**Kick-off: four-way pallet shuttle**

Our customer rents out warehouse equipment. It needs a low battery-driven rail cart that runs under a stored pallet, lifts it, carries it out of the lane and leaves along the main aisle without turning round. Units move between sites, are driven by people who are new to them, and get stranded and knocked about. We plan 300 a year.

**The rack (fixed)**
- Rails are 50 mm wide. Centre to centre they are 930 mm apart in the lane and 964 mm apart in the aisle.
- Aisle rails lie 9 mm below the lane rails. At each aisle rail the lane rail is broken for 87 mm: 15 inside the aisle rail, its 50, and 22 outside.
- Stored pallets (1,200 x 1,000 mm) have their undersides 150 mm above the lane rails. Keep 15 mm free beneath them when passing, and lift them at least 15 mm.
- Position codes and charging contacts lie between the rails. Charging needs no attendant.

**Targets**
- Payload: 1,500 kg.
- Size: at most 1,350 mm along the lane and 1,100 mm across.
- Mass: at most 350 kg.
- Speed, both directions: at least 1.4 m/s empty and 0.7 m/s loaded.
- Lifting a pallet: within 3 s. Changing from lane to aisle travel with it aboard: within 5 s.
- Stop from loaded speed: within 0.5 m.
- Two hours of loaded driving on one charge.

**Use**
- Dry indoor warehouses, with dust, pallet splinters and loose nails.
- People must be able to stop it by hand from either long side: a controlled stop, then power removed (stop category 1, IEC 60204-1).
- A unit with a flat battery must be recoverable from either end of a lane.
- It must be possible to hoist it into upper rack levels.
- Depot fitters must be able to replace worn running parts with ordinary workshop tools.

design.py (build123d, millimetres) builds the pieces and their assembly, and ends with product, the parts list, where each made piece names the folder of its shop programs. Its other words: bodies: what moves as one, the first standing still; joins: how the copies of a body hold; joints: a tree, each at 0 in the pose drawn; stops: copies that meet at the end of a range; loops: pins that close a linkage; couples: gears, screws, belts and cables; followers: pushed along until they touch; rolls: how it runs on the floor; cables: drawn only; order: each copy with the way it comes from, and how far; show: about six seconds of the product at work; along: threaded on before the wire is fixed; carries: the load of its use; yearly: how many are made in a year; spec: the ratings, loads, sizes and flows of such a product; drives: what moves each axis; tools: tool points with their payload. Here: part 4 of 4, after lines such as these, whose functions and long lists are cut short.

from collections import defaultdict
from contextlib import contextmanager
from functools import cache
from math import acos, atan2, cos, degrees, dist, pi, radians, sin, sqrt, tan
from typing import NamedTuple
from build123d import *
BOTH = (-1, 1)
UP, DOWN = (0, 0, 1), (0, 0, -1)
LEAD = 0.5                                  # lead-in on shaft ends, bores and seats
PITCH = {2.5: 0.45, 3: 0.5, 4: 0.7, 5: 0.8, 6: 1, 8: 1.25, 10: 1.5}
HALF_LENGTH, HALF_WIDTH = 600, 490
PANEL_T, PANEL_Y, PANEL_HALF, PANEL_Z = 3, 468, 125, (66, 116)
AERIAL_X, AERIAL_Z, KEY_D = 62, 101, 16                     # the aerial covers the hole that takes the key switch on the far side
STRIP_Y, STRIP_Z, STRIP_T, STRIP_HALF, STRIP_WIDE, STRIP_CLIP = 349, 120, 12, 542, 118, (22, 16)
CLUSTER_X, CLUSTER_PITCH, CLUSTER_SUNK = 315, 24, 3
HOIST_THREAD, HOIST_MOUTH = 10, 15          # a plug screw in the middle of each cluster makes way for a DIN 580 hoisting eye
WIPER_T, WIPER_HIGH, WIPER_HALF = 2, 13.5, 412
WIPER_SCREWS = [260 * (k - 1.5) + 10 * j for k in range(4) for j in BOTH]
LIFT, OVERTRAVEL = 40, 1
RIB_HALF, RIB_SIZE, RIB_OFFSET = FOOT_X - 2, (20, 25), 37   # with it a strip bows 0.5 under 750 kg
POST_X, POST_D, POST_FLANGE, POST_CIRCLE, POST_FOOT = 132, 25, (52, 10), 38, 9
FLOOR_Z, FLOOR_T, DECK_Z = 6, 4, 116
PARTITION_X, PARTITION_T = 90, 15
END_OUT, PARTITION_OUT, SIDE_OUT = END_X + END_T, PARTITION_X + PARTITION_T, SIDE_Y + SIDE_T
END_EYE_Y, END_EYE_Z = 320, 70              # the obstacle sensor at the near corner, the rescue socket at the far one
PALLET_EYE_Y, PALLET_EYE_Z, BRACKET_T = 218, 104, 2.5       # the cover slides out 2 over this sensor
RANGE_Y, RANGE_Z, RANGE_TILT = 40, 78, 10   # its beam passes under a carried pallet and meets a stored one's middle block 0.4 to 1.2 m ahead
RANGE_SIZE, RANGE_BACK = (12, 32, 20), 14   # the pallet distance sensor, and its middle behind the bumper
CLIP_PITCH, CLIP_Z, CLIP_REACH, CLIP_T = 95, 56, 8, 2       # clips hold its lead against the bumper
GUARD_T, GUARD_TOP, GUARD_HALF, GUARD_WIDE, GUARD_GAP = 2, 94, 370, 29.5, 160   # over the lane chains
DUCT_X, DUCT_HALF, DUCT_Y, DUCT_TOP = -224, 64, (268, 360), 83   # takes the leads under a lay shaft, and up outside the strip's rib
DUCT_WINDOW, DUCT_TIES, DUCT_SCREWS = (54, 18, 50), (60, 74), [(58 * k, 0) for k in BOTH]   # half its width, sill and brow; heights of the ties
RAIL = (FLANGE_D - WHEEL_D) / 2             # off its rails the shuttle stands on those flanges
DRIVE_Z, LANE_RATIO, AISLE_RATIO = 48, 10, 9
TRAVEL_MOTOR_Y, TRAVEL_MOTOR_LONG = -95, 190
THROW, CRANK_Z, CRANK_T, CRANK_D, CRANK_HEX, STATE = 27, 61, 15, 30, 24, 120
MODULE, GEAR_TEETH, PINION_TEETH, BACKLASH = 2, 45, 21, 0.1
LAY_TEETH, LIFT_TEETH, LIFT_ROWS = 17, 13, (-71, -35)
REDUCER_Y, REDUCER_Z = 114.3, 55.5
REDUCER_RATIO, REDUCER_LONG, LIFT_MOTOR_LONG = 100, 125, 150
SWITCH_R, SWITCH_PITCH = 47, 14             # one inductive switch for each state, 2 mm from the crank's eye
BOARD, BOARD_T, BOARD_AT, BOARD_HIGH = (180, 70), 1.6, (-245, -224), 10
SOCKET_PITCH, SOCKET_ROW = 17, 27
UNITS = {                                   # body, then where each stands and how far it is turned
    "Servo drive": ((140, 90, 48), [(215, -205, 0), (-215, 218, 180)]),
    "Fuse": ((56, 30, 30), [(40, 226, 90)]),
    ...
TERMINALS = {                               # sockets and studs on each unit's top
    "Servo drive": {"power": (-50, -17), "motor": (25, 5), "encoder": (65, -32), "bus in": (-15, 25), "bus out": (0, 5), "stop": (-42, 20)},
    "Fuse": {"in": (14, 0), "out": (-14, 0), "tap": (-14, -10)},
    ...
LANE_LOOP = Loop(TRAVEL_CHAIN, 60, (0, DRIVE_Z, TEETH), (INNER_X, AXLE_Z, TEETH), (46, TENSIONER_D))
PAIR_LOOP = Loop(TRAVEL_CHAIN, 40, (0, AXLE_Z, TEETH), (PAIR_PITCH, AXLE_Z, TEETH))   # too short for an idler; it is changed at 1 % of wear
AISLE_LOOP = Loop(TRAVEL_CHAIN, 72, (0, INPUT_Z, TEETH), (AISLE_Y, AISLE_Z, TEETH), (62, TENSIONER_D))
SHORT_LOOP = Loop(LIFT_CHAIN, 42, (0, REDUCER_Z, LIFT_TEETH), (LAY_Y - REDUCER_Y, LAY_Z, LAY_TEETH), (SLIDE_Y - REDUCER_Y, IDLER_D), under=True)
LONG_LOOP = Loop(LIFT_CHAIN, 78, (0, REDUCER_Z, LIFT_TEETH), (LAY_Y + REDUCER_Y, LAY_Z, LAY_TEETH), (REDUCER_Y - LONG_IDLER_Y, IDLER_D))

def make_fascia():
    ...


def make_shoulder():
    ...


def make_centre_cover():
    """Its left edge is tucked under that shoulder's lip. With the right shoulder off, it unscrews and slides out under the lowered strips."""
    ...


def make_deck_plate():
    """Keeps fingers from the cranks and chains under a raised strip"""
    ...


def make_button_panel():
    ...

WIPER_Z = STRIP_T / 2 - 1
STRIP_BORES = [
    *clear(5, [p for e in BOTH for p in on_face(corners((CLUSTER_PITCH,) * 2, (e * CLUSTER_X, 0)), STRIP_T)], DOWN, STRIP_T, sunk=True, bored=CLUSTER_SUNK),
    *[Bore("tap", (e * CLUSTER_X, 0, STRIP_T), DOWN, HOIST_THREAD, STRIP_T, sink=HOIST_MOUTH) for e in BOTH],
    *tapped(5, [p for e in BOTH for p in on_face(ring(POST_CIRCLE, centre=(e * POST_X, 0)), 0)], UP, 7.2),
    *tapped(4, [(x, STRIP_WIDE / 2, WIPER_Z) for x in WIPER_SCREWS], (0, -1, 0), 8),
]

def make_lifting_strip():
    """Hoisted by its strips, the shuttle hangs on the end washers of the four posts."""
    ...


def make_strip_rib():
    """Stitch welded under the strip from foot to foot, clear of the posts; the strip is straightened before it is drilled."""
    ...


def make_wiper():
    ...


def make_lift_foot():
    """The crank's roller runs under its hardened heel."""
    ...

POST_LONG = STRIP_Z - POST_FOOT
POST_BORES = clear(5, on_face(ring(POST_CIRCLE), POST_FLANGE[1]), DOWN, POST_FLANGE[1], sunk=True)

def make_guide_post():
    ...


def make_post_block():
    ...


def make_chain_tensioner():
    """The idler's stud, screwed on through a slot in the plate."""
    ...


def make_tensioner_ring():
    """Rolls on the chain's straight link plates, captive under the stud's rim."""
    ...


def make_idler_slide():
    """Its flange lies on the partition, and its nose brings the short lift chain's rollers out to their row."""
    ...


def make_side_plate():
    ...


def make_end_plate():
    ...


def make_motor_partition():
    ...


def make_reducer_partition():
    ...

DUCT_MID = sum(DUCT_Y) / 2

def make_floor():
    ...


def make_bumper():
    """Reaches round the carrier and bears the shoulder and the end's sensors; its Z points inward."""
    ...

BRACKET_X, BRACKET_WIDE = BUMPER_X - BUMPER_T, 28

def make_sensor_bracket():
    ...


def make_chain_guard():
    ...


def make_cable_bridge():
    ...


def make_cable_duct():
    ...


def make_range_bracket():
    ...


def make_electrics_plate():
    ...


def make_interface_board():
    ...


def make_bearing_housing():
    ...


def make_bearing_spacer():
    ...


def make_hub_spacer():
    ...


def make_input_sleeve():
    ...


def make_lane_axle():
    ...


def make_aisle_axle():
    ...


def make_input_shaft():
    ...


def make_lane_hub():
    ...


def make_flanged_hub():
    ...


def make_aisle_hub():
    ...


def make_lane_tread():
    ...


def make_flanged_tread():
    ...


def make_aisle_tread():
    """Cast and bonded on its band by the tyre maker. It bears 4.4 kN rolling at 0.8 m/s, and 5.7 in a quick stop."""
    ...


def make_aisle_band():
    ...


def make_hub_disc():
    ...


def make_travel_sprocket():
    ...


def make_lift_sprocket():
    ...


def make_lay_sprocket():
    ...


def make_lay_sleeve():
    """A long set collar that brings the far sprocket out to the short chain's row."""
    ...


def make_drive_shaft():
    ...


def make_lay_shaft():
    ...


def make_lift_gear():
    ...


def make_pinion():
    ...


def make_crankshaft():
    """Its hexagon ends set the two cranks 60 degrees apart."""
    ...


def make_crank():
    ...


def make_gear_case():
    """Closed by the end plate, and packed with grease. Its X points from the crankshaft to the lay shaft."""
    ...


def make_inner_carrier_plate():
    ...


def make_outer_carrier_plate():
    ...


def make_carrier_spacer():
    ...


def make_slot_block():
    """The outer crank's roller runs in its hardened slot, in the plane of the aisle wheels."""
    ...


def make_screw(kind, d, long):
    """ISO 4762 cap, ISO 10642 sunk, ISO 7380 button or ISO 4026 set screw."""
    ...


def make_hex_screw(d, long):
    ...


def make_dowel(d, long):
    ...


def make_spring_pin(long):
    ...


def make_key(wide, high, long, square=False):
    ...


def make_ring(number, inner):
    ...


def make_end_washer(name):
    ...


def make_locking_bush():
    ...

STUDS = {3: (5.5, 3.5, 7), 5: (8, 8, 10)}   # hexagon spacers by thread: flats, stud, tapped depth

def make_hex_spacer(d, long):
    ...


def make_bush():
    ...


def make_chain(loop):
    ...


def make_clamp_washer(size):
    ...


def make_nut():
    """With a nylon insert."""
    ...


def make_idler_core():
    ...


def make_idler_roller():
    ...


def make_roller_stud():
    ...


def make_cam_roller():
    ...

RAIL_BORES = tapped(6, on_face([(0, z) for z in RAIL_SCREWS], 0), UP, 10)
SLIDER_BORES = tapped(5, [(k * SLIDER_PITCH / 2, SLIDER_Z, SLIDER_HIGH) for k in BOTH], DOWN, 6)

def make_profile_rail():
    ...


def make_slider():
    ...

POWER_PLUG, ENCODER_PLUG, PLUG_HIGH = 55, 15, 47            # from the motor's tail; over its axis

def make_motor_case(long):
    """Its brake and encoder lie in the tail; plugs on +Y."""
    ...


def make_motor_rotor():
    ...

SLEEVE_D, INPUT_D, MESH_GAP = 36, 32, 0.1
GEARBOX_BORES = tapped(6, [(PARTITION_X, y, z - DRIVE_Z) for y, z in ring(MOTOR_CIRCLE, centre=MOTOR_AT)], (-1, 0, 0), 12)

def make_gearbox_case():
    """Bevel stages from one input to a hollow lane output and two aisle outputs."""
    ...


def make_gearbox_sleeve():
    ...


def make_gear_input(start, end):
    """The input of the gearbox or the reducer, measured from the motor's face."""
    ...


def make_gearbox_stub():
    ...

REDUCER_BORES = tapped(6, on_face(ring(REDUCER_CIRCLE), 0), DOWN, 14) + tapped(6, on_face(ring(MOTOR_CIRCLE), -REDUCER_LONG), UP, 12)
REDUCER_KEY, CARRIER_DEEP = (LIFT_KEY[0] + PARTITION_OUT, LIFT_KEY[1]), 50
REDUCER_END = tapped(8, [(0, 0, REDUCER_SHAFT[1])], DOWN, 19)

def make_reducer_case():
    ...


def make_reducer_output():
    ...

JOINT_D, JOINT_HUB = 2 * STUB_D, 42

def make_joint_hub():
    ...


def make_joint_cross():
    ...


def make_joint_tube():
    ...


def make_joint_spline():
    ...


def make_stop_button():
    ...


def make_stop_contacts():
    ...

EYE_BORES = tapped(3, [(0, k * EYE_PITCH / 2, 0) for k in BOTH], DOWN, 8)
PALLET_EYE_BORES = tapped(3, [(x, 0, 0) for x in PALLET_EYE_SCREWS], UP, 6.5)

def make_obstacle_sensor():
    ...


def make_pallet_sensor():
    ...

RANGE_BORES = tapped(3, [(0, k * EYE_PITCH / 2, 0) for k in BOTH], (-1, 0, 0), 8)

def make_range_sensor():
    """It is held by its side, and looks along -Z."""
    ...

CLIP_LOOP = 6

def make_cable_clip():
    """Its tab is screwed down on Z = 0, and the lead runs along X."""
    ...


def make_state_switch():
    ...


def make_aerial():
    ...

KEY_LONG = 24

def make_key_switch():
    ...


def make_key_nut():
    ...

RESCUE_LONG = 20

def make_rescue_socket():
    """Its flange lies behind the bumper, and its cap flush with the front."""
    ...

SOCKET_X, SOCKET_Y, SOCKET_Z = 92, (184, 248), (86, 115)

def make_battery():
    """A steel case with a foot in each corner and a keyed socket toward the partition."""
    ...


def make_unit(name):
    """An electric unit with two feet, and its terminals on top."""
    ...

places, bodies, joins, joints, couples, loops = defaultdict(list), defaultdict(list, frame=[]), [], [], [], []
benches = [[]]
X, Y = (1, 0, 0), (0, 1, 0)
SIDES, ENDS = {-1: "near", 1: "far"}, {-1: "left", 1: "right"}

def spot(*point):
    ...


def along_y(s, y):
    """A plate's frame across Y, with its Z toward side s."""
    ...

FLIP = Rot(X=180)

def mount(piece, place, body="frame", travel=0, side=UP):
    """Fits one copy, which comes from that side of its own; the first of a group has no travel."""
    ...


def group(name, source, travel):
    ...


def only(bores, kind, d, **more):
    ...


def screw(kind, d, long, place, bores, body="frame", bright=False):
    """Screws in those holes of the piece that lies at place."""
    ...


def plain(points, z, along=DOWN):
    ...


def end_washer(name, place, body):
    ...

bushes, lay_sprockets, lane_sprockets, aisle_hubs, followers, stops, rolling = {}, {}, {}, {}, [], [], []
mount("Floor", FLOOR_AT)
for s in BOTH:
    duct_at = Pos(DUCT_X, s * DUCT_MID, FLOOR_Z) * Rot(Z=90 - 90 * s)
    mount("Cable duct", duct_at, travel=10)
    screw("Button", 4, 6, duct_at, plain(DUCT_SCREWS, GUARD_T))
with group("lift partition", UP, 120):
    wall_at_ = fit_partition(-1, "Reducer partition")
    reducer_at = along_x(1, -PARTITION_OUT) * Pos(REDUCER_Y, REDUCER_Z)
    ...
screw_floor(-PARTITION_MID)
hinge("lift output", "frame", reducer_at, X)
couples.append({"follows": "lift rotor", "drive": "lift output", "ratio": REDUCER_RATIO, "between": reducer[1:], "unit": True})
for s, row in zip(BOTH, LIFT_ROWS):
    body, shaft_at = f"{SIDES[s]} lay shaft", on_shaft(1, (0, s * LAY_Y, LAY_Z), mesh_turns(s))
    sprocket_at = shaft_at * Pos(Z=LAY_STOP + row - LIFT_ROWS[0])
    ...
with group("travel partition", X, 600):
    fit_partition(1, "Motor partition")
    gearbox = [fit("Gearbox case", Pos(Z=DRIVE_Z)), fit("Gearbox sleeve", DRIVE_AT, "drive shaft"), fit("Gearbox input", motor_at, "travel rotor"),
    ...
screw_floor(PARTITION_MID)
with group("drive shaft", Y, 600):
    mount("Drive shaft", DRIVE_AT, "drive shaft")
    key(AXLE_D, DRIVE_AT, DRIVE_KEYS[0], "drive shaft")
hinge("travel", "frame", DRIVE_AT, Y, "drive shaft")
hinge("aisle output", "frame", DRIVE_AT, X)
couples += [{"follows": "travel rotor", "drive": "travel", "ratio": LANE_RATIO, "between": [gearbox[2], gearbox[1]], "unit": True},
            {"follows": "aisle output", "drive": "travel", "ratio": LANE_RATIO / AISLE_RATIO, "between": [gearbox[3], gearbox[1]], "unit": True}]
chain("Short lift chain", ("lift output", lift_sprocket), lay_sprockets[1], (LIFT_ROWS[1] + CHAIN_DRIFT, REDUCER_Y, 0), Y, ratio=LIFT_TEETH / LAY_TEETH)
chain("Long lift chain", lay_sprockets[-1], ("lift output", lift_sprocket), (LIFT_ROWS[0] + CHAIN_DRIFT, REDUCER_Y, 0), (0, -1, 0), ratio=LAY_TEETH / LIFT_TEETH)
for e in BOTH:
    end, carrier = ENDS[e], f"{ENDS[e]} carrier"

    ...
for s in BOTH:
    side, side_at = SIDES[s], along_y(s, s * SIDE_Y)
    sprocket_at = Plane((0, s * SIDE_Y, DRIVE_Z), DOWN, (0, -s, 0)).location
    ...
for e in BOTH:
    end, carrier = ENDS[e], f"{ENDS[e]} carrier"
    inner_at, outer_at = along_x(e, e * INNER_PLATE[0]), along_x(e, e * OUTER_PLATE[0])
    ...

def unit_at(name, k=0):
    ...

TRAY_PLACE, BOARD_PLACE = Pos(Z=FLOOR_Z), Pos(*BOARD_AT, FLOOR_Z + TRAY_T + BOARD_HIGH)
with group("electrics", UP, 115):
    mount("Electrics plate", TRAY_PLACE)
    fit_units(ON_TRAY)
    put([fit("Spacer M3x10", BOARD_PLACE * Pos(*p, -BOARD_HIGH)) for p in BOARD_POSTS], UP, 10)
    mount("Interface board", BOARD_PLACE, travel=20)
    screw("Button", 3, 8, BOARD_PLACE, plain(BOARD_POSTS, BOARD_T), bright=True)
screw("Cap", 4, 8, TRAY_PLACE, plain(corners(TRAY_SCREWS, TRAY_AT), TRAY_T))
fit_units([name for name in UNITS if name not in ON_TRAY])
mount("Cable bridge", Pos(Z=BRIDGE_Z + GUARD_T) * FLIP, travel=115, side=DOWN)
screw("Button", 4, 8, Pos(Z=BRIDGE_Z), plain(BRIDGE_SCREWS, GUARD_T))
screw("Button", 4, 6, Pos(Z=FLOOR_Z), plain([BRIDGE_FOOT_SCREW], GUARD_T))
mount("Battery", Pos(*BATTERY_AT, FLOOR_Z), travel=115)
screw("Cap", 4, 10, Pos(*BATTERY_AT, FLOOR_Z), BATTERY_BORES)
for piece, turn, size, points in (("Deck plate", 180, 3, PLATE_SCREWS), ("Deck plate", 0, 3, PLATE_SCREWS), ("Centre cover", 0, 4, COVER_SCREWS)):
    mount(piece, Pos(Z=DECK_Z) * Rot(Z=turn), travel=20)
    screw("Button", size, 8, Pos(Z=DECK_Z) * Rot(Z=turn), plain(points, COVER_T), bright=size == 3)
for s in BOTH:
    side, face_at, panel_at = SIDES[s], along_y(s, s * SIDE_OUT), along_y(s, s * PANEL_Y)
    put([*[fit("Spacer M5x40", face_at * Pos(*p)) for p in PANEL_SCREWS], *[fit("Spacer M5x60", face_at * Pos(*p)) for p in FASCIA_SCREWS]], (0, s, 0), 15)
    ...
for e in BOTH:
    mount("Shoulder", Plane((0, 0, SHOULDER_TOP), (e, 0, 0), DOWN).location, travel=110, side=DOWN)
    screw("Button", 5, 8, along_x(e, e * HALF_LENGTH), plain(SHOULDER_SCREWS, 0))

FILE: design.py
for s in BOTH:
    body, strip_at, posts = f"{SIDES[s]} strip", Pos(0, s * STRIP_Y, STRIP_Z) * Rot(Z=90 + 90 * s), []
    with group(body, UP, 125):
        strip = mount("Lifting strip", strip_at, body)
        joins.append([mount("Strip rib", strip_at * Pos(Z=-RIB_SIZE[1]), body, 10, DOWN), strip, "weld"])
        for e in BOTH:
            mount("Lift foot", Pos(e * CLUSTER_X, s * STRIP_Y, STRIP_Z) * Rot(Z=90 - 90 * e), body, 10, DOWN)
            post_at = Pos(e * POST_X, s * STRIP_Y, STRIP_Z) * FLIP
            posts.append(post_at)
            mount("Guide post", post_at, body, 10)
            screw("Sunk", 5, 16, post_at, POST_BORES, body)
        screw("Sunk", 5, 20, strip_at, only(STRIP_BORES, "drill", 5), body)
        screw("Set", HOIST_THREAD, 10, strip_at * Pos(Z=-LEAD), only(STRIP_BORES, "tap", HOIST_THREAD), body)
        wiper_at = strip_at * along_y(1, STRIP_WIDE / 2)
        mount("Wiper", wiper_at, body, 10)
        screw("Button", 4, 8, wiper_at, plain([(x, WIPER_Z) for x in WIPER_SCREWS], WIPER_T), body)
    for post_at in posts:
        end_washer("End washer M8", post_at * Pos(Z=POST_LONG), body)
    joints.append({"name": body, "type": "slide", "on": "frame", "moves": body, "at": spot(POST_X, s * STRIP_Y, STRIP_Z), "axis": list(UP), "range": [0, LIFT + OVERTRAVEL]})
    # Lowered, a strip lies on both end plates and on both posts' flanges; one stop each way is named
    stops += [{"joint": body, "at": 0, "between": [strip, "End plate-2"]},
              {"joint": body, "at": LIFT + OVERTRAVEL, "between": [f"End washer M8-{len(places['End washer M8'])}", bushes[1, s][0]]}]


# ======== Cables

def pin(name, terminal, k=0):
    return tuple((unit_at(name, k) * Pos(*TERMINALS[name][terminal], UNITS[name][0][2])).position)


def socket(k, row):
    """The board's sockets stand in two rows, -4 to 4 along each."""
    return BOARD_AT[0] + k * SOCKET_PITCH, BOARD_AT[1] + row * SOCKET_ROW, BOARD_PLACE.position.Z + BOARD_T


def over(point, z):
    return *point[:2], z


def cable(d, colour, *route):
    """Straight runs between those corners, joined by bends of 3.2 diameters."""
    route = [Vector(p) for p in route]
    runs = [(b - a).normalized() for a, b in zip(route, route[1:])]
    through = [(route[0], runs[0])]
    for corner, came, leaves in zip(route[1:], runs, runs[1:]):
        back = 3.2 * d * tan(radians(came.get_angle(leaves) / 2))
        through += [(corner - came * back, came), (corner + leaves * back, leaves)]
    through.append((route[-1], runs[-1]))
    return {"d": d, "finish": f"{colour} rubber", "through": [["frame", spot(*p), [round(v, 4) for v in run]] for p, run in through]}


def jumper(d, colour, start, finish, z, *by):
    """Up from one terminal to height z, by those corners, and down to the other."""
    return cable(d, colour, start, over(start, z), *[p if len(p) > 2 else (*p, z) for p in by], over(finish, z), finish)


def dropped(d, colour, finish, *route):
    """Along a route, then down to a terminal."""
    return cable(d, colour, *route, over(finish, route[-1][2]), finish)


def travel_plug(back):
    return PARTITION_OUT + TRAVEL_MOTOR_LONG - back, TRAVEL_MOTOR_Y - (15 if back == POWER_PLUG else 10), DRIVE_Z + PLUG_HIGH


def lift_plug(back, aside=0):
    return back + aside - PARTITION_OUT - REDUCER_LONG - LIFT_MOTOR_LONG, REDUCER_Y + PLUG_HIGH, REDUCER_Z + (15 if back == POWER_PLUG else 10)


LANES, LOW_LANE = (406, 402, 398, 394, 390, 386), GUARD_TOP + 2   # tied down on the chain guards
HIGH_LANES = (403.5, 109), (401, 113), (398, 109)           # over the end plates' corners: to the obstacle, the range and the pallet sensor
OVER_CHAIN = 103                            # in the notch over the long lift chain
DUCT_IN, DUCT_OUT, DUCT_LOW = DUCT_Y[0] - 2, DUCT_Y[1] - GUARD_T - 2, FLOOR_Z + GUARD_T + 2   # where a lead lies against a duct
EYE_BACK, STOP_BACK, KEY_BACK = PANEL_Y - 20, PANEL_Y - 32, PANEL_Y + PANEL_T - KEY_LONG


def end_cables(e, obstacle, distance, pallet):
    """From the lanes over the end plate's corner to the three sensors of an end."""
    (outer, z), (middle, top), (inner, _) = HIGH_LANES
    clipped, low, tilt = e * (BRACKET_X - CLIP_LOOP / 2), CLIP_Z - CLIP_REACH, radians(RANGE_TILT)
    gland = e * (BRACKET_X - RANGE_BACK + RANGE_SIZE[1] / 2 * sin(tilt)), -e * RANGE_Y, RANGE_Z - RANGE_SIZE[1] / 2 * cos(tilt)
    return [dropped(4, "grey", (e * 585, -END_EYE_Y - 10, END_EYE_Z + 17), *obstacle, (e * 585, -outer, z)),
            cable(4, "grey", *distance, (clipped, -middle, top), (clipped, -365, top), (clipped, -365, low), (clipped, gland[1], low), gland),
            cable(4, "grey", *pallet, (e * 579, -inner, z), (e * 579, -PALLET_EYE_Y - 10, z))]


def down_duct(x, s, z):
    """From height z down the inner wall of the duct of side s, and in by its window."""
    return (x, s * DUCT_IN, z), (x, s * DUCT_IN, 22), (x, s * (DUCT_IN + 19), 22), (x, s * DUCT_MID, DUCT_LOW)


def up_duct(x, s, y, z):
    """Up the duct's outer wall, and on to the lane at y and z."""
    return (x, s * DUCT_OUT, DUCT_LOW), (x, s * DUCT_OUT, z), (x, s * y, z)


def through_duct(x, s, z, lane):
    return *down_duct(x, s, z), *up_duct(x, s, LANES[lane], LOW_LANE)


def to_lane(k, y, z, row=-1):
    """From a socket straight in by the near duct's window; a lead from the back row passes between two of the front one."""
    start, level = socket(k, row), DUCT_WINDOW[2] - 6
    x = start[0] + SOCKET_PITCH / 2 * (row > 0)
    between = [(x, BOARD_AT[1] - 15, level)] * (row > 0)
    return start, over(start, level), *between, (x, -DUCT_Y[0] - GUARD_T, level), (x, -DUCT_MID, DUCT_LOW), *up_duct(x, -1, y, z)


def rescue_lead(e, *by):
    start = e * (BRACKET_X - RESCUE_LONG + 4), END_EYE_Y, END_EYE_Z + KEY_D / 2
    return dropped(6, "orange", pin("Charge relay", ENDS[e]), start, over(start, HIGH_LANES[0][1]), *[(x, *HIGH_LANES[0]) for x in (start[0], e * 290)], *by)


# Rails: 51.2 V from the battery through the slow 50 A fuse and the contactor (10 mm2) to the terminal block, and from there to
#   the travel drive (25 A, 75 A for 3 s) and the lift drive (19 A, 37 A for 1 s), each by 2 x 6 mm2; they never run together.
#   24 V, 2.4 A, from the converter, which hangs on the fuse's 5 A tap ahead of the contactor, to the interface board's 3 A fuse.
#   Charge, 58.4 V 20 A, from the pad in the floor through the charge relay and its 25 A fuse to the battery's charge port. The battery's
#   board closes the relay only when the controller reports the charger's place, so the pad is dead on the way.
#   The capped rescue socket in each end joins between relay and fuse: a spare pack there wakes a flat shuttle and frees its brakes.
# Each motor: power and encoder cables to its drive; its 24 V brake (0.5 A) to a transistor on the interface board.
# The controller commands both drives and reads the battery over CAN; it feeds the radio, and polls the board over RS-485.
#   It allows 1.6 m/s empty and 0.8 m/s with a pallet.
# Four obstacle sensors, two pallet sensors, two range sensors, three state switches and the code reader: each to a socket of the board,
#   behind its own resettable fuse. The supply, the safety relay and the controller each have a plug that fits no other socket.
#   A stored pallet in the leading range sensor's beam slows the shuttle to a creep.
# Both stop buttons lie in the safety relay's two channels (stop category 1). Its prompt contacts order both drives' quick stop, 0.3 m loaded.
#   A second later its delayed ones open their safe torque off inputs, the contactor's coil and the board's brake rail.
#   The contactor's mirror contact, in the coil's cable, bars a reset if it has welded.
# The key switch in the far window switches the battery's output through its protection board, and resets the safety relay.
cables = [
    dropped(6, "red", pin("Fuse", "in"), (SOCKET_X, 240, 92)),
    jumper(6, "red", pin("Fuse", "out"), pin("Contactor", "in"), 88),
    jumper(6, "red", pin("Contactor", "out"), pin("Terminal block", "plus"), 88),
    dropped(6, "black", pin("Terminal block", "minus"), (SOCKET_X, 224, 97), (68, 224, 97)),
    jumper(9, "orange", pin("Terminal block", "travel"), pin("Servo drive", "power"), 97, (68, -222)),
    jumper(9, "orange", pin("Terminal block", "lift"), pin("Servo drive", "power", 1), 108, (-165, 56)),
    jumper(3, "red", pin("Fuse", "tap"), pin("Converter", "plus"), 102, (50, 46), (-285, 46)),
    jumper(3, "black", pin("Terminal block", "converter"), pin("Converter", "minus"), 98.5, (54, 38), (-275, 38)),
    jumper(4, "blue", pin("Contactor", "coil"), pin("Safety relay", "coil"), 109, (55, 26), (-150, 26)),
    dropped(4, "purple", pin("Servo drive", "bus out"), (SOCKET_X, 192, 97), (78, 192, 97), (78, -200, 97)),
    cable(7, "orange", (SOCKET_X, 228, 109), (58, 228, 109), (58, 275, 109), over(pin("Charge relay", "battery"), 60), pin("Charge relay", "battery")),
    dropped(7, "orange", pin("Charging pad", "out"), pin("Charge relay", "pad"), over(pin("Charge relay", "pad"), 60), (42, 275, 109), (64, 175, 109), (64, -60, 109), (40, -120, 109)),
    cable(3, "blue", (SOCKET_X, 244, 102), (81, 244, 102), (81, 285, 102), over(pin("Charge relay", "coil"), 56), pin("Charge relay", "coil")),
    rescue_lead(1, (130, LANES[3], LOW_LANE + 0.9), (54, LANES[3], LOW_LANE + 0.9)),
    rescue_lead(-1, (-250, LANES[5], 103), (-155, LANES[5], 103), (-120, LANES[5] - 1, LOW_LANE + 0.9), (-24, LANES[5] - 1, LOW_LANE + 0.9)),
    dropped(8, "orange", pin("Servo drive", "motor"), travel_plug(POWER_PLUG)),
    dropped(5, "green", pin("Servo drive", "encoder"), travel_plug(ENCODER_PLUG)),
    dropped(4, "blue", socket(3, 1), (225, TRAVEL_MOTOR_Y, 95), (200, TRAVEL_MOTOR_Y, 95), (200, -168, 95), (150, -168, 84), (20, -168, 84), (-40, -168, OVER_CHAIN), (-194, -168, OVER_CHAIN)),
    dropped(4, "purple", pin("Controller", "travel"), pin("Servo drive", "bus in"), over(pin("Servo drive", "bus in"), 84), (20, -180, 84), (-40, -180, 109), (-122, -180, 109), (-122, -110, 109), (-122, -60, 80)),
    dropped(4, "grey", socket(4, 1), pin("Code reader", "out"), over(pin("Code reader", "out"), 66), (40, -211, 66), (-40, -190, OVER_CHAIN), (-130, -190, OVER_CHAIN)),
    dropped(4, "yellow", pin("Safety relay", "travel"), pin("Servo drive", "stop"), over(pin("Servo drive", "stop"), 74), (20, -158, 74), (-40, -158, OVER_CHAIN), (-135, -158, OVER_CHAIN)),
    jumper(4, "yellow", pin("Safety relay", "lift"), pin("Servo drive", "stop", 1), 107),
    jumper(8, "orange", lift_plug(POWER_PLUG, -5), pin("Servo drive", "motor", 1), 100),
    jumper(5, "green", lift_plug(ENCODER_PLUG), pin("Servo drive", "encoder", 1), 95),
    jumper(4, "blue", lift_plug(POWER_PLUG, 8), socket(-3, 1), 107, (-296, 40)),
    jumper(4, "purple", pin("Servo drive", "bus in", 1), pin("Controller", "lift"), 109),
    jumper(5, "blue", pin("Converter", "out"), socket(-4, 1), 70),
    jumper(4, "grey", pin("Radio", "data"), pin("Controller", "radio"), 78),
    jumper(5, "purple", pin("Controller", "board"), socket(-1, 1), 84),
    jumper(5, "blue", pin("Safety relay", "board"), socket(0, 1), 98),
    cable(4, "grey", *to_lane(1, LANES[0], LOW_LANE), (-45, -LANES[0], LOW_LANE), (-45, -EYE_BACK, LOW_LANE)),
    cable(4, "yellow", pin("Safety relay", "near stop"), over(pin("Safety relay", "near stop"), 104), (-205, -175, 104), *through_duct(-222, -1, 104, 1),
          (0, -LANES[1], LOW_LANE), (0, -STOP_BACK, LOW_LANE)),
    cable(3, "black", pin("Radio", "aerial"), over(pin("Radio", "aerial"), 113), (-216, -230, 113), *through_duct(-216, -1, 113, 2),
          (AERIAL_X, -LANES[2], LOW_LANE), (AERIAL_X, -435, LOW_LANE), (AERIAL_X, -455, AERIAL_Z), (AERIAL_X, -PANEL_Y - PANEL_T, AERIAL_Z)),
    cable(4, "grey", socket(1, 1), over(socket(1, 1), 107), *through_duct(-228, 1, 107, 0), (45, LANES[0], LOW_LANE), (45, EYE_BACK, LOW_LANE)),
    dropped(4, "yellow", pin("Safety relay", "far stop"), (0, STOP_BACK, 98), (0, 415, 98), (0, LANES[2], 106), (-30, LANES[2], LOW_LANE), *through_duct(-192, 1, 107, 2)[::-1]),
    dropped(3, "white", pin("Safety relay", "reset"), (-AERIAL_X - 3, KEY_BACK, 98), (-AERIAL_X + 7, 416, 98), (-AERIAL_X + 7, LANES[3], 106), (-80, LANES[3], LOW_LANE),
            *through_duct(-180, 1, 107, 3)[::-1]),
    cable(3, "white", (3 - AERIAL_X, KEY_BACK, 98), (-48, 416, 98), (-48, LANES[4], 106), (-73, LANES[4], LOW_LANE), *through_duct(-174, 1, 103.5, 4)[::-1],
          (-174, 32, 103.5), (74, 32, 103.5), (74, 240, 109), (SOCKET_X, 240, 109)),
    *end_cables(-1, *[to_lane(k, *lane, row) for (k, row), lane in zip(((0, -1), (-2, 1), (-1, -1)), HIGH_LANES)]),
    *end_cables(1, *[(*to_lane(k, lane, LOW_LANE), (120, -lane, LOW_LANE), (250, -y, z)) for k, lane, (y, z) in zip((2, 3, 4), LANES[3:], HIGH_LANES)]),

    dropped(3, "grey", socket(-2, -1), (-379, -336, CRANK_Z + SWITCH_R), (-379, -251, CRANK_Z + SWITCH_R)),
    dropped(3, "grey", socket(-3, -1), (-379, -304, 35), (-379, -280, 30), (-379, -251, 56.5)),
    dropped(3, "grey", socket(-4, -1), (-379, -383.5, 26), (-379, -376, 13), (-379, -300, 13), (-345, -275, 38)),
]


# ======== The product

def made(material, finish, *names):
    return {name: {"folder": name.lower().replace(" ", "_"), "material": material, "finish": finish} for name in names}


def bought(name, finish, **parts):
    """One unit; each of its parts with its grams."""
    return {part.replace("_", " "): {"bought": name, "finish": finish, "grams": grams} for part, grams in parts.items()}


def threads(bores):
    return [{"male": False, "d": b.d, "pitch": PITCH[b.d], "from": list(b.at), "to": list(Vector(b.at) + Vector(b.along) * b.depth)} for b in bores]


def thread(male, d, pitch, start, finish):
    return {"male": male, "d": d, "pitch": pitch, "from": [0, 0, start], "to": [0, 0, finish]}


ORANGE, BLACK, AMBER = "#ec6a12 paint", "#1d1e21 paint", "#6b5a28 plastic"
STANDARDS = {"Cap": "ISO4762", "Sunk": "ISO10642", "Button": "ISO7380", "Set": "ISO4026", "Hex": "ISO4017"}
pieces = {
    **made("steel DC01", ORANGE, "Fascia", "Shoulder"),
    **made("steel DC01", BLACK, "Centre cover", "Deck plate", "Button panel", "Sensor bracket", "Range bracket", "Chain guard", "Cable bridge", "Cable duct"),
    **made("structural steel S355", BLACK, "Lifting strip", "Strip rib", "Side plate", "End plate", "Motor partition", "Reducer partition", "Inner carrier plate", "Outer carrier plate"),
    **made("mild steel S235", BLACK, "Floor", "Bumper"),
    **made("mild steel S235", "zinc steel", "Electrics plate"),
    **made("rubber NBR", "black rubber", "Wiper"),
    **made("case-hardening steel 16MnCr5", "steel", "Lift gear", "Pinion"),
    **made("alloy steel 42CrMo4", "blackened steel", "Crank", "Lift sprocket", "Lay sprocket"),
    **made("alloy steel 42CrMo4", "steel", "Lane axle", "Aisle axle", "Input shaft", "Crankshaft", "Guide post"),
    **made("hardened shaft steel", "steel", "Drive shaft", "Lay shaft"),
    **made("steel C45", "blackened steel", "Lift foot", "Slot block", "Bearing housing", "Travel sprocket", "Chain tensioner", "Idler slide"),
    **made("steel C45", "zinc steel", "Lane hub", "Flanged hub", "Aisle hub"),
    **made("steel C45", "steel", "Bearing spacer", "Hub spacer", "Input sleeve", "Lay sleeve"),
    **made("aluminium 6061-T6", "aluminium", "Gear case", "Post block", "Carrier spacer"),
    **made("stainless steel 304", "stainless steel", "Hub disc"),
    **made("TPU", AMBER, "Lane tread", "Flanged tread"),
    **made("acetal (POM)", "black plastic", "Tensioner ring"),
    **made("FR4", "green", "Interface board"),
    **bought("servo motor 48 V 1000 W 3.2 N m 3000 rpm, 80 flange, with 24 V brake and encoder", "black paint", Travel_motor_case=3300, Travel_motor_rotor=900),
    **bought("servo motor 48 V 750 W 2.4 N m 3000 rpm, 80 flange, with 24 V brake and absolute encoder", "black paint", Lift_motor_case=2800, Lift_motor_rotor=800),
    **bought("three-way bevel gearbox 10:1 and 9:1, 100 N m", "#9aa3ab paint", Gearbox_case=7600, Gearbox_sleeve=820, Gearbox_input=450, Gearbox_stub=175),
    **bought("three-stage planetary reducer 90 frame 100:1, 200 N m, 300 peak, long shouldered shaft 25 x 82, tapped M8, in taper roller bearings", "#9aa3ab paint", Reducer_case=3100, Reducer_input=500, Reducer_output=1150),
    **bought("telescopic universal shaft DIN 808, 16 x 32", "steel", Universal_hub=150, Universal_cross=40, Universal_tube=480, Universal_spline=340),
    **bought("heavy coiled spring pin ISO 8748, 6 x 32, 30 kN in double shear", "blackened steel", Spring_pin_6x32=5),
    **bought("needle cam follower 30 x 14, short plain stud 12 h7 with a neck for a set screw", "steel", Roller_stud=35, Cam_roller=55),
    **bought("needle track roller NATR10, 10 x 30 x 15", "steel", Idler_core=20, Idler_roller=45),
    **bought("profile rail 20, tapped from below, 108 long, with short slider", "steel", Profile_rail=240, Slider=220),
    **bought(f"roller chain 06B-1, loop {LANE_LOOP.long()} mm long", "blackened steel", Lane_chain=235),
    **bought(f"roller chain 06B-1, loop {PAIR_LOOP.long()} mm long", "blackened steel", Pair_chain=155),
    **bought(f"roller chain 06B-1, loop {AISLE_LOOP.long()} mm long", "blackened steel", Aisle_chain=280),
    **bought(f"roller chain 08B-2, loop {SHORT_LOOP.long()} mm long", "blackened steel", Short_lift_chain=715),
    **bought(f"roller chain 08B-2, loop {LONG_LOOP.long()} mm long", "blackened steel", Long_lift_chain=1330),
    **bought("sealed ball bearing 6206-2RS, 30 x 62 x 16", "steel", Bearing_6206_outer_ring=130, Bearing_6206_inner_ring=70),
    **bought("oiled sintered bronze flanged bush 25 x 32 x 60", "bronze", Bush=135),
    **bought("large washer ISO 7093, 8.4 x 24 x 2", "blackened steel", Clamp_washer_M8=6),
    **bought("hardened washer DIN 6340, 10.5 x 28 x 4", "blackened steel", Clamp_washer_M10=17),
    "Nut M10": {"bought": "ISO7040 M10", "finish": "blackened steel"},
    **bought("keyless locking bush 20 x 38 x 21 with eight M5 screws, 245 N m", "steel", Locking_bush=135),
    **bought("press-on tyre 95 x 53, bore 70 H7: cast NDI polyurethane of 95 Shore A bonded to a steel band, 520 kg at 4 km/h", "steel", Aisle_tread=150, Aisle_band=385),
    **bought("nylon P-clip for a 4 mm cable and an M4 screw", "black plastic", Cable_clip=0.5),
    **bought("hardened countersunk shaft end washer 32 x 5 for M8", "blackened steel", Crank_washer=26),
    **bought("countersunk shaft end washer 36 x 6 for M8", "blackened steel", End_washer_M8=42),
    **bought("countersunk shaft end washer 28 x 4.5 for M6", "blackened steel", End_washer_M6=19),
    **bought("emergency stop button 40 mm for a 22 mm hole, turn to release, 2 NC contacts 24 V 3 A", "black plastic", Stop_button=25, Stop_contacts=35),
    **bought("key switch for a 16 mm hole, off, on and sprung reset, 24 V 2 A", "stainless steel", Key_switch=22, Key_nut=2),
    **bought("capped two-pole flange socket, 60 V 20 A", "black plastic", Rescue_socket=30),
    **bought("laser obstacle sensor 24 V 1 W, 4 m", "#2a1414 plastic", Obstacle_sensor=45),
    **bought("flat photoelectric sensor 24 V 0.5 W", "black plastic", Pallet_sensor=25),
    **bought("laser distance sensor 24 V 1 W, 0.05 to 2 m, RS-485", "#2a1414 plastic", Range_sensor=20),
    **bought("inductive block switch 24 V PNP, 4 mm", "#e0b400 plastic", State_switch=12),
    **bought("self-adhesive on-metal aerial 2.4 and 5.8 GHz", "#1d1e21 plastic", Aerial=5),
    **bought("lithium iron phosphate battery pack 51.2 V 30 Ah, 90 A, with protection board, thermistors and CAN", "#2c4f86 paint", Battery=15500),
    **bought("servo drive 48 V 30 A, 90 A peak, CAN, with quick stop and safe torque off", "#55595e paint", Servo_drive=750),
    **bought("slow fuse 80 V 50 A in its holder, with a 5 A tap", "black plastic", Fuse=110),
    **bought("contactor 100 A DC with precharge and mirror contact, 24 V coil", "black plastic", Contactor=200),
    **bought("two-pole terminal block 125 A", "grey plastic", Terminal_block=140),
    **bought("charging pad with two contacts, 60 V 35 A", "black plastic", Charging_pad=260),
    **bought("DC relay 60 V 40 A on a base with a 25 A fuse, 48 V coil", "black plastic", Charge_relay=120),
    **bought("code reader 24 V 3 W", "#e0b400 plastic", Code_reader=160),
    **bought("programmable controller 24 V 8 W with CAN and RS-485", "#d8d8d2 plastic", Controller=420),
    **bought("wireless client 2.4 and 5.8 GHz, 24 V 4 W", "#d8d8d2 plastic", Radio=130),
    **bought("two-channel safety relay 24 V 6 A with delayed contacts", "#e0b400 plastic", Safety_relay=170),
    **bought("DC converter 48 V to 24 V 120 W", "aluminium", Converter=300),
}
for piece in places:
    first, *rest = piece.removeprefix("Bright ").capitalize().split()
    size = piece.split()[-1]
    if rest[:1] == ["screw"]:
        pieces[piece] = {"bought": f"{STANDARDS[first]} {size}", "finish": "stainless steel" if piece.startswith("Bright") else "blackened steel"}
    elif first == "Bearing" and piece not in pieces:
        pieces[piece] = {"bought": f"BEARING {rest[0]}"}
    elif first == "Dowel":
        pieces[piece] = {"bought": f"ISO2338 {size}"}
    elif first in ("Key", "Square") and piece not in pieces:
        pieces[piece] = {"bought": f"parallel key DIN 6885 {'A' if first == 'Key' else 'B'} {size}", "finish": "steel", "material": "steel C45"}
    elif first == "Spacer":
        d, long = map(int, size[1:].split("x"))
        pieces[piece] = {"bought": f"hexagon spacer {size}, male and female", "finish": "blackened steel", "material": "steel C45",
                         "threads": [thread(True, d, PITCH[d], 0, -STUDS[d][1]), thread(False, d, PITCH[d], long, long - STUDS[d][2])]}
for piece, bores in {"Gearbox case": GEARBOX_BORES, "Reducer case": REDUCER_BORES, "Reducer output": REDUCER_END, "Profile rail": RAIL_BORES, "Slider": SLIDER_BORES,
                     "Obstacle sensor": EYE_BORES, "Rescue socket": EYE_BORES, "Pallet sensor": PALLET_EYE_BORES, "Range sensor": RANGE_BORES}.items():
    pieces[piece]["threads"] = threads(bores)
for piece, listed in {"Stop button": (True, 22, 1, 0, -12), "Stop contacts": (False, 22, 1, -PANEL_T, -PANEL_T - 12),
                      "Key switch": (True, KEY_D, 1, 0, -12), "Key nut": (False, KEY_D, 1, -PANEL_T, -PANEL_T - 3)}.items():
    pieces[piece]["threads"] = [thread(*listed)]
pieces["Stop button"]["finish"] = "#8f0f1c plastic"
pieces["Aisle tread"] |= {"finish": AMBER}

PAYLOAD, LIFT_RATIO = 1500, REDUCER_RATIO * LAY_TEETH / LIFT_TEETH * GEAR_TEETH / PINION_TEETH

if __name__ == "__main__":
    assembly = Compound(children=[
        *[place * make_fascia() for place in places["Fascia"]],  # Fascia
        *[place * make_shoulder() for place in places["Shoulder"]],  # Shoulder
        *[place * make_centre_cover() for place in places["Centre cover"]],  # Centre cover
        *[place * make_deck_plate() for place in places["Deck plate"]],  # Deck plate
        *[place * make_button_panel() for place in places["Button panel"]],  # Button panel
        *[place * make_sensor_bracket() for place in places["Sensor bracket"]],  # Sensor bracket
        *[place * make_range_bracket() for place in places["Range bracket"]],  # Range bracket
        *[place * make_chain_guard() for place in places["Chain guard"]],  # Chain guard
        *[place * make_cable_bridge() for place in places["Cable bridge"]],  # Cable bridge
        *[place * make_cable_duct() for place in places["Cable duct"]],  # Cable duct
        *[place * make_lifting_strip() for place in places["Lifting strip"]],  # Lifting strip
        *[place * make_strip_rib() for place in places["Strip rib"]],  # Strip rib
        *[place * make_side_plate() for place in places["Side plate"]],  # Side plate
        *[place * make_end_plate() for place in places["End plate"]],  # End plate
        *[place * make_motor_partition() for place in places["Motor partition"]],  # Motor partition
        *[place * make_reducer_partition() for place in places["Reducer partition"]],  # Reducer partition
        *[place * make_inner_carrier_plate() for place in places["Inner carrier plate"]],  # Inner carrier plate
        *[place * make_outer_carrier_plate() for place in places["Outer carrier plate"]],  # Outer carrier plate
        *[place * make_floor() for place in places["Floor"]],  # Floor
        *[place * make_bumper() for place in places["Bumper"]],  # Bumper
        *[place * make_electrics_plate() for place in places["Electrics plate"]],  # Electrics plate
        *[place * make_wiper() for place in places["Wiper"]],  # Wiper
        *[place * make_lift_gear() for place in places["Lift gear"]],  # Lift gear
        *[place * make_pinion() for place in places["Pinion"]],  # Pinion
        *[place * make_crank() for place in places["Crank"]],  # Crank
        *[place * make_lift_sprocket() for place in places["Lift sprocket"]],  # Lift sprocket
        *[place * make_lay_sprocket() for place in places["Lay sprocket"]],  # Lay sprocket
        *[place * make_lane_axle() for place in places["Lane axle"]],  # Lane axle
        *[place * make_aisle_axle() for place in places["Aisle axle"]],  # Aisle axle
        *[place * make_input_shaft() for place in places["Input shaft"]],  # Input shaft
        *[place * make_crankshaft() for place in places["Crankshaft"]],  # Crankshaft
        *[place * make_guide_post() for place in places["Guide post"]],  # Guide post
        *[place * make_drive_shaft() for place in places["Drive shaft"]],  # Drive shaft
        *[place * make_lay_shaft() for place in places["Lay shaft"]],  # Lay shaft
        *[place * make_lift_foot() for place in places["Lift foot"]],  # Lift foot
        *[place * make_slot_block() for place in places["Slot block"]],  # Slot block
        *[place * make_bearing_housing() for place in places["Bearing housing"]],  # Bearing housing
        *[place * make_travel_sprocket() for place in places["Travel sprocket"]],  # Travel sprocket
        *[place * make_chain_tensioner() for place in places["Chain tensioner"]],  # Chain tensioner
        *[place * make_idler_slide() for place in places["Idler slide"]],  # Idler slide
        *[place * make_lane_hub() for place in places["Lane hub"]],  # Lane hub
        *[place * make_flanged_hub() for place in places["Flanged hub"]],  # Flanged hub
        *[place * make_aisle_hub() for place in places["Aisle hub"]],  # Aisle hub
        *[place * make_bearing_spacer() for place in places["Bearing spacer"]],  # Bearing spacer
        *[place * make_hub_spacer() for place in places["Hub spacer"]],  # Hub spacer
        *[place * make_input_sleeve() for place in places["Input sleeve"]],  # Input sleeve
        *[place * make_lay_sleeve() for place in places["Lay sleeve"]],  # Lay sleeve
        *[place * make_gear_case() for place in places["Gear case"]],  # Gear case
        *[place * make_post_block() for place in places["Post block"]],  # Post block
        *[place * make_carrier_spacer() for place in places["Carrier spacer"]],  # Carrier spacer
        *[place * make_hub_disc() for place in places["Hub disc"]],  # Hub disc
        *[place * make_lane_tread() for place in places["Lane tread"]],  # Lane tread
        *[place * make_flanged_tread() for place in places["Flanged tread"]],  # Flanged tread
        *[place * make_aisle_tread() for place in places["Aisle tread"]],  # Aisle tread
        *[place * make_aisle_band() for place in places["Aisle band"]],  # Aisle band
        *[place * make_tensioner_ring() for place in places["Tensioner ring"]],  # Tensioner ring
        *[place * make_interface_board() for place in places["Interface board"]],  # Interface board
        *[place * make_motor_case(TRAVEL_MOTOR_LONG) for place in places["Travel motor case"]],  # Travel motor case
        *[place * make_motor_rotor() for place in places["Travel motor rotor"]],  # Travel motor rotor
        *[place * make_motor_case(LIFT_MOTOR_LONG) for place in places["Lift motor case"]],  # Lift motor case
        *[place * make_motor_rotor() for place in places["Lift motor rotor"]],  # Lift motor rotor
        *[place * make_gearbox_case() for place in places["Gearbox case"]],  # Gearbox case
        *[place * make_gearbox_sleeve() for place in places["Gearbox sleeve"]],  # Gearbox sleeve
        *[place * make_gear_input(PARTITION_T, PARTITION_OUT - SLEEVE_D / 2 - MESH_GAP) for place in places["Gearbox input"]],  # Gearbox input
        *[place * make_gearbox_stub() for place in places["Gearbox stub"]],  # Gearbox stub
        *[place * make_reducer_case() for place in places["Reducer case"]],  # Reducer case
        *[place * make_gear_input(4, REDUCER_LONG - CARRIER_DEEP - MESH_GAP) for place in places["Reducer input"]],  # Reducer input
        *[place * make_reducer_output() for place in places["Reducer output"]],  # Reducer output
        *[place * make_joint_hub() for place in places["Universal hub"]],  # Universal hub
        *[place * make_joint_cross() for place in places["Universal cross"]],  # Universal cross
        *[place * make_joint_tube() for place in places["Universal tube"]],  # Universal tube
        *[place * make_joint_spline() for place in places["Universal spline"]],  # Universal spline
        *[place * make_roller_stud() for place in places["Roller stud"]],  # Roller stud
        *[place * make_cam_roller() for place in places["Cam roller"]],  # Cam roller
        *[place * make_idler_core() for place in places["Idler core"]],  # Idler core
        *[place * make_idler_roller() for place in places["Idler roller"]],  # Idler roller
        *[place * make_profile_rail() for place in places["Profile rail"]],  # Profile rail
        *[place * make_slider() for place in places["Slider"]],  # Slider
        *[place * make_chain(LANE_LOOP) for place in places["Lane chain"]],  # Lane chain
        *[place * make_chain(PAIR_LOOP) for place in places["Pair chain"]],  # Pair chain
        *[place * make_chain(AISLE_LOOP) for place in places["Aisle chain"]],  # Aisle chain
        *[place * make_chain(SHORT_LOOP) for place in places["Short lift chain"]],  # Short lift chain
        *[place * make_chain(LONG_LOOP) for place in places["Long lift chain"]],  # Long lift chain
        *[place * make_ring(6206, inner=False) for place in places["Bearing 6206 outer ring"]],  # Bearing 6206 outer ring
        *[place * make_ring(6206, inner=True) for place in places["Bearing 6206 inner ring"]],  # Bearing 6206 inner ring
        *[place * make_bush() for place in places["Bush"]],  # Bush
        *[place * make_end_washer("End washer M8") for place in places["End washer M8"]],  # End washer M8
        *[place * make_end_washer("End washer M6") for place in places["End washer M6"]],  # End washer M6
        *[place * make_end_washer("Crank washer") for place in places["Crank washer"]],  # Crank washer
        *[place * make_clamp_washer(8) for place in places["Clamp washer M8"]],  # Clamp washer M8
        *[place * make_clamp_washer(10) for place in places["Clamp washer M10"]],  # Clamp washer M10
        *[place * make_nut() for place in places["Nut M10"]],  # Nut M10
        *[place * make_locking_bush() for place in places["Locking bush"]],  # Locking bush
        *[place * make_stop_button() for place in places["Stop button"]],  # Stop button
        *[place * make_stop_contacts() for place in places["Stop contacts"]],  # Stop contacts
        *[place * make_key_switch() for place in places["Key switch"]],  # Key switch
        *[place * make_key_nut() for place in places["Key nut"]],  # Key nut
        *[place * make_rescue_socket() for place in places["Rescue socket"]],  # Rescue socket
        *[place * make_obstacle_sensor() for place in places["Obstacle sensor"]],  # Obstacle sensor
        *[place * make_pallet_sensor() for place in places["Pallet sensor"]],  # Pallet sensor
        *[place * make_range_sensor() for place in places["Range sensor"]],  # Range sensor
        *[place * make_cable_clip() for place in places["Cable clip"]],  # Cable clip
        *[place * make_state_switch() for place in places["State switch"]],  # State switch
        *[place * make_aerial() for place in places["Aerial"]],  # Aerial
        *[place * make_battery() for place in places["Battery"]],  # Battery
        *[place * make_unit("Servo drive") for place in places["Servo drive"]],  # Servo drive
        *[place * make_unit("Fuse") for place in places["Fuse"]],  # Fuse
        *[place * make_unit("Contactor") for place in places["Contactor"]],  # Contactor
        *[place * make_unit("Terminal block") for place in places["Terminal block"]],  # Terminal block
        *[place * make_unit("Charging pad") for place in places["Charging pad"]],  # Charging pad
        *[place * make_unit("Charge relay") for place in places["Charge relay"]],  # Charge relay
        *[place * make_unit("Code reader") for place in places["Code reader"]],  # Code reader
        *[place * make_unit("Controller") for place in places["Controller"]],  # Controller
        *[place * make_unit("Radio") for place in places["Radio"]],  # Radio
        *[place * make_unit("Safety relay") for place in places["Safety relay"]],  # Safety relay
        *[place * make_unit("Converter") for place in places["Converter"]],  # Converter
        *[place * make_ring(6004, inner=False) for place in places["Bearing 6004 outer ring"]],  # Bearing 6004 outer ring
        *[place * make_ring(6004, inner=True) for place in places["Bearing 6004 inner ring"]],  # Bearing 6004 inner ring
        *[place * make_screw("Sunk", 6, 16) for place in places["Sunk screw M6x16"]],  # Sunk screw M6x16
        *[place * make_screw("Cap", 6, 60) for place in places["Cap screw M6x60"]],  # Cap screw M6x60
        *[place * make_screw("Cap", 6, 20) for place in places["Cap screw M6x20"]],  # Cap screw M6x20
        *[place * make_screw("Cap", 6, 25) for place in places["Cap screw M6x25"]],  # Cap screw M6x25
        *[place * make_screw("Cap", 8, 35) for place in places["Cap screw M8x35"]],  # Cap screw M8x35
        *[place * make_screw("Cap", 10, 50) for place in places["Cap screw M10x50"]],  # Cap screw M10x50
        *[place * make_screw("Cap", 10, 65) for place in places["Cap screw M10x65"]],  # Cap screw M10x65
        *[place * make_hex_screw(8, 25) for place in places["Hex screw M8x25"]],  # Hex screw M8x25
        *[place * make_hex_screw(8, 80) for place in places["Hex screw M8x80"]],  # Hex screw M8x80
        *[place * make_key(8, 7, 56) for place in places["Key 8x7x56"]],  # Key 8x7x56
        *[place * make_screw("Sunk", 5, 12) for place in places["Sunk screw M5x12"]],  # Sunk screw M5x12
        *[place * make_screw("Set", 4, 6) for place in places["Set screw M4x6"]],  # Set screw M4x6
        *[place * make_screw("Cap", 6, 35) for place in places["Cap screw M6x35"]],  # Cap screw M6x35
        *[place * make_key(8, 7, 20) for place in places["Key 8x7x20"]],  # Key 8x7x20
        *[place * make_key(8, 7, 25) for place in places["Key 8x7x25"]],  # Key 8x7x25
        *[place * make_key(8, 7, 28) for place in places["Key 8x7x28"]],  # Key 8x7x28
        *[place * make_key(8, 7, 90) for place in places["Key 8x7x90"]],  # Key 8x7x90
        *[place * make_spring_pin(JOINT_D) for place in places["Spring pin 6x32"]],  # Spring pin 6x32
        *[place * make_screw("Cap", 3, 16) for place in places["Cap screw M3x16"]],  # Cap screw M3x16
        *[place * make_key(6, 6, 20, square=True) for place in places["Square key 6x6x20"]],  # Square key 6x6x20
        *[place * make_key(8, 7, 25, square=True) for place in places["Square key 8x7x25"]],  # Square key 8x7x25
        *[place * make_dowel(6, 16) for place in places["Dowel 6x16"]],  # Dowel 6x16
        *[place * make_screw("Cap", 6, 30) for place in places["Cap screw M6x30"]],  # Cap screw M6x30
        *[place * make_ring(6005, inner=False) for place in places["Bearing 6005 outer ring"]],  # Bearing 6005 outer ring
        *[place * make_ring(6005, inner=True) for place in places["Bearing 6005 inner ring"]],  # Bearing 6005 inner ring
        *[place * make_ring(6205, inner=False) for place in places["Bearing 6205 outer ring"]],  # Bearing 6205 outer ring
        *[place * make_ring(6205, inner=True) for place in places["Bearing 6205 inner ring"]],  # Bearing 6205 inner ring
        *[place * make_key(8, 7, 18) for place in places["Key 8x7x18"]],  # Key 8x7x18
        *[place * make_screw("Sunk", 8, 20) for place in places["Sunk screw M8x20"]],  # Sunk screw M8x20
        *[place * make_screw("Sunk", 2.5, 8) for place in places["Bright sunk screw M2.5x8"]],  # Bright sunk screw M2.5x8
        *[place * make_screw("Button", 4, 8) for place in places["Button screw M4x8"]],  # Button screw M4x8
        *[place * make_dowel(6, 24) for place in places["Dowel 6x24"]],  # Dowel 6x24
        *[place * make_screw("Cap", 10, 30) for place in places["Cap screw M10x30"]],  # Cap screw M10x30
        *[place * make_screw("Cap", 5, 20) for place in places["Cap screw M5x20"]],  # Cap screw M5x20
        *[place * make_screw("Cap", 10, 90) for place in places["Cap screw M10x90"]],  # Cap screw M10x90
        *[place * make_screw("Sunk", 3, 10) for place in places["Sunk screw M3x10"]],  # Sunk screw M3x10
        *[place * make_screw("Button", 3, 8) for place in places["Bright button screw M3x8"]],  # Bright button screw M3x8
        *[place * make_screw("Cap", 6, 14) for place in places["Cap screw M6x14"]],  # Cap screw M6x14
        *[place * make_screw("Cap", 4, 8) for place in places["Cap screw M4x8"]],  # Cap screw M4x8
        *[place * make_hex_spacer(3, 10) for place in places["Spacer M3x10"]],  # Spacer M3x10
        *[place * make_screw("Button", 4, 6) for place in places["Button screw M4x6"]],  # Button screw M4x6
        *[place * make_screw("Cap", 4, 10) for place in places["Cap screw M4x10"]],  # Cap screw M4x10
        *[place * make_hex_spacer(5, 40) for place in places["Spacer M5x40"]],  # Spacer M5x40
        *[place * make_hex_spacer(5, 60) for place in places["Spacer M5x60"]],  # Spacer M5x60
        *[place * make_screw("Button", 5, 10) for place in places["Button screw M5x10"]],  # Button screw M5x10
        *[place * make_screw("Button", 5, 8) for place in places["Button screw M5x8"]],  # Button screw M5x8
        *[place * make_screw("Sunk", 5, 16) for place in places["Sunk screw M5x16"]],  # Sunk screw M5x16
        *[place * make_screw("Sunk", 5, 20) for place in places["Sunk screw M5x20"]],  # Sunk screw M5x20
        *[place * make_screw("Set", 10, 10) for place in places["Set screw M10x10"]],  # Set screw M10x10
    ])

product = {
    "name": "Four-way pallet shuttle",
    "yearly": 300,
    "pieces": pieces,
    "bodies": bodies,
    "joins": joins,
    "joints": joints,
    "stops": stops,
    "loops": loops,
    "couples": couples,
    "followers": followers,
    "drives": [
        {"joint": "travel", "by": travel_motor, "rated": 30, "peak": 89, "speed": 3000 * 6 / LANE_RATIO, "brake": True},
        # The reducer sets these torques, 200 and 300 N m; the motor could give more.
        {"joint": "lift", "by": lift_motor, "rated": 520, "peak": 780, "speed": round(3000 * 6 / LIFT_RATIO), "brake": True},
    ],
    "tools": [{"on": f"Lifting strip-{k + 1}", "at": spot(0, s * STRIP_Y, STRIP_Z + STRIP_T), "payload_kg": PAYLOAD / 2} for k, s in enumerate(BOTH)],
    # A flat floor bears the four flanges; on rails it rolls on eight treads along X, or on the four aisle wheels along Y
    "rolls": {"along": list(X), "wheels": rolling, "driven_by": rolling[0][0]},
    "carries": [{"on": ["Lifting strip-1", "Lifting strip-2"], "newtons": round(PAYLOAD * 9.81)}],
    "cables": cables,
    "order": benches[0],
    "show": [
        {"move": {"travel": 540, "lift": 0}, "seconds": 1.5},               # under the pallet
        {"move": {"travel": 540, "lift": 2 - STATE}, "seconds": 1.3},       # strips up
        {"move": {"travel": 0, "lift": 2 - STATE}, "seconds": 1.5},         # back to the aisle
        {"move": {"travel": 0, "lift": 0}, "seconds": 1.2},                 # strips down
        {"move": {"travel": 0, "lift": STATE - 2}, "seconds": 1.3},         # aisle wheels down
    ],
    "spec": {"size": [2 * HALF_LENGTH, 2 * HALF_WIDTH, STRIP_Z + STRIP_T + RAIL], "grams": 290000,
             "volts": 51.2, "watts": 1750,
             # The force is that of both strips together
             "work": [{"drive": "lift", "by": "motor", "out": "near strip", "travel": LIFT, "newtons": round(PAYLOAD * 9.81), "rated": 520000}]},
}
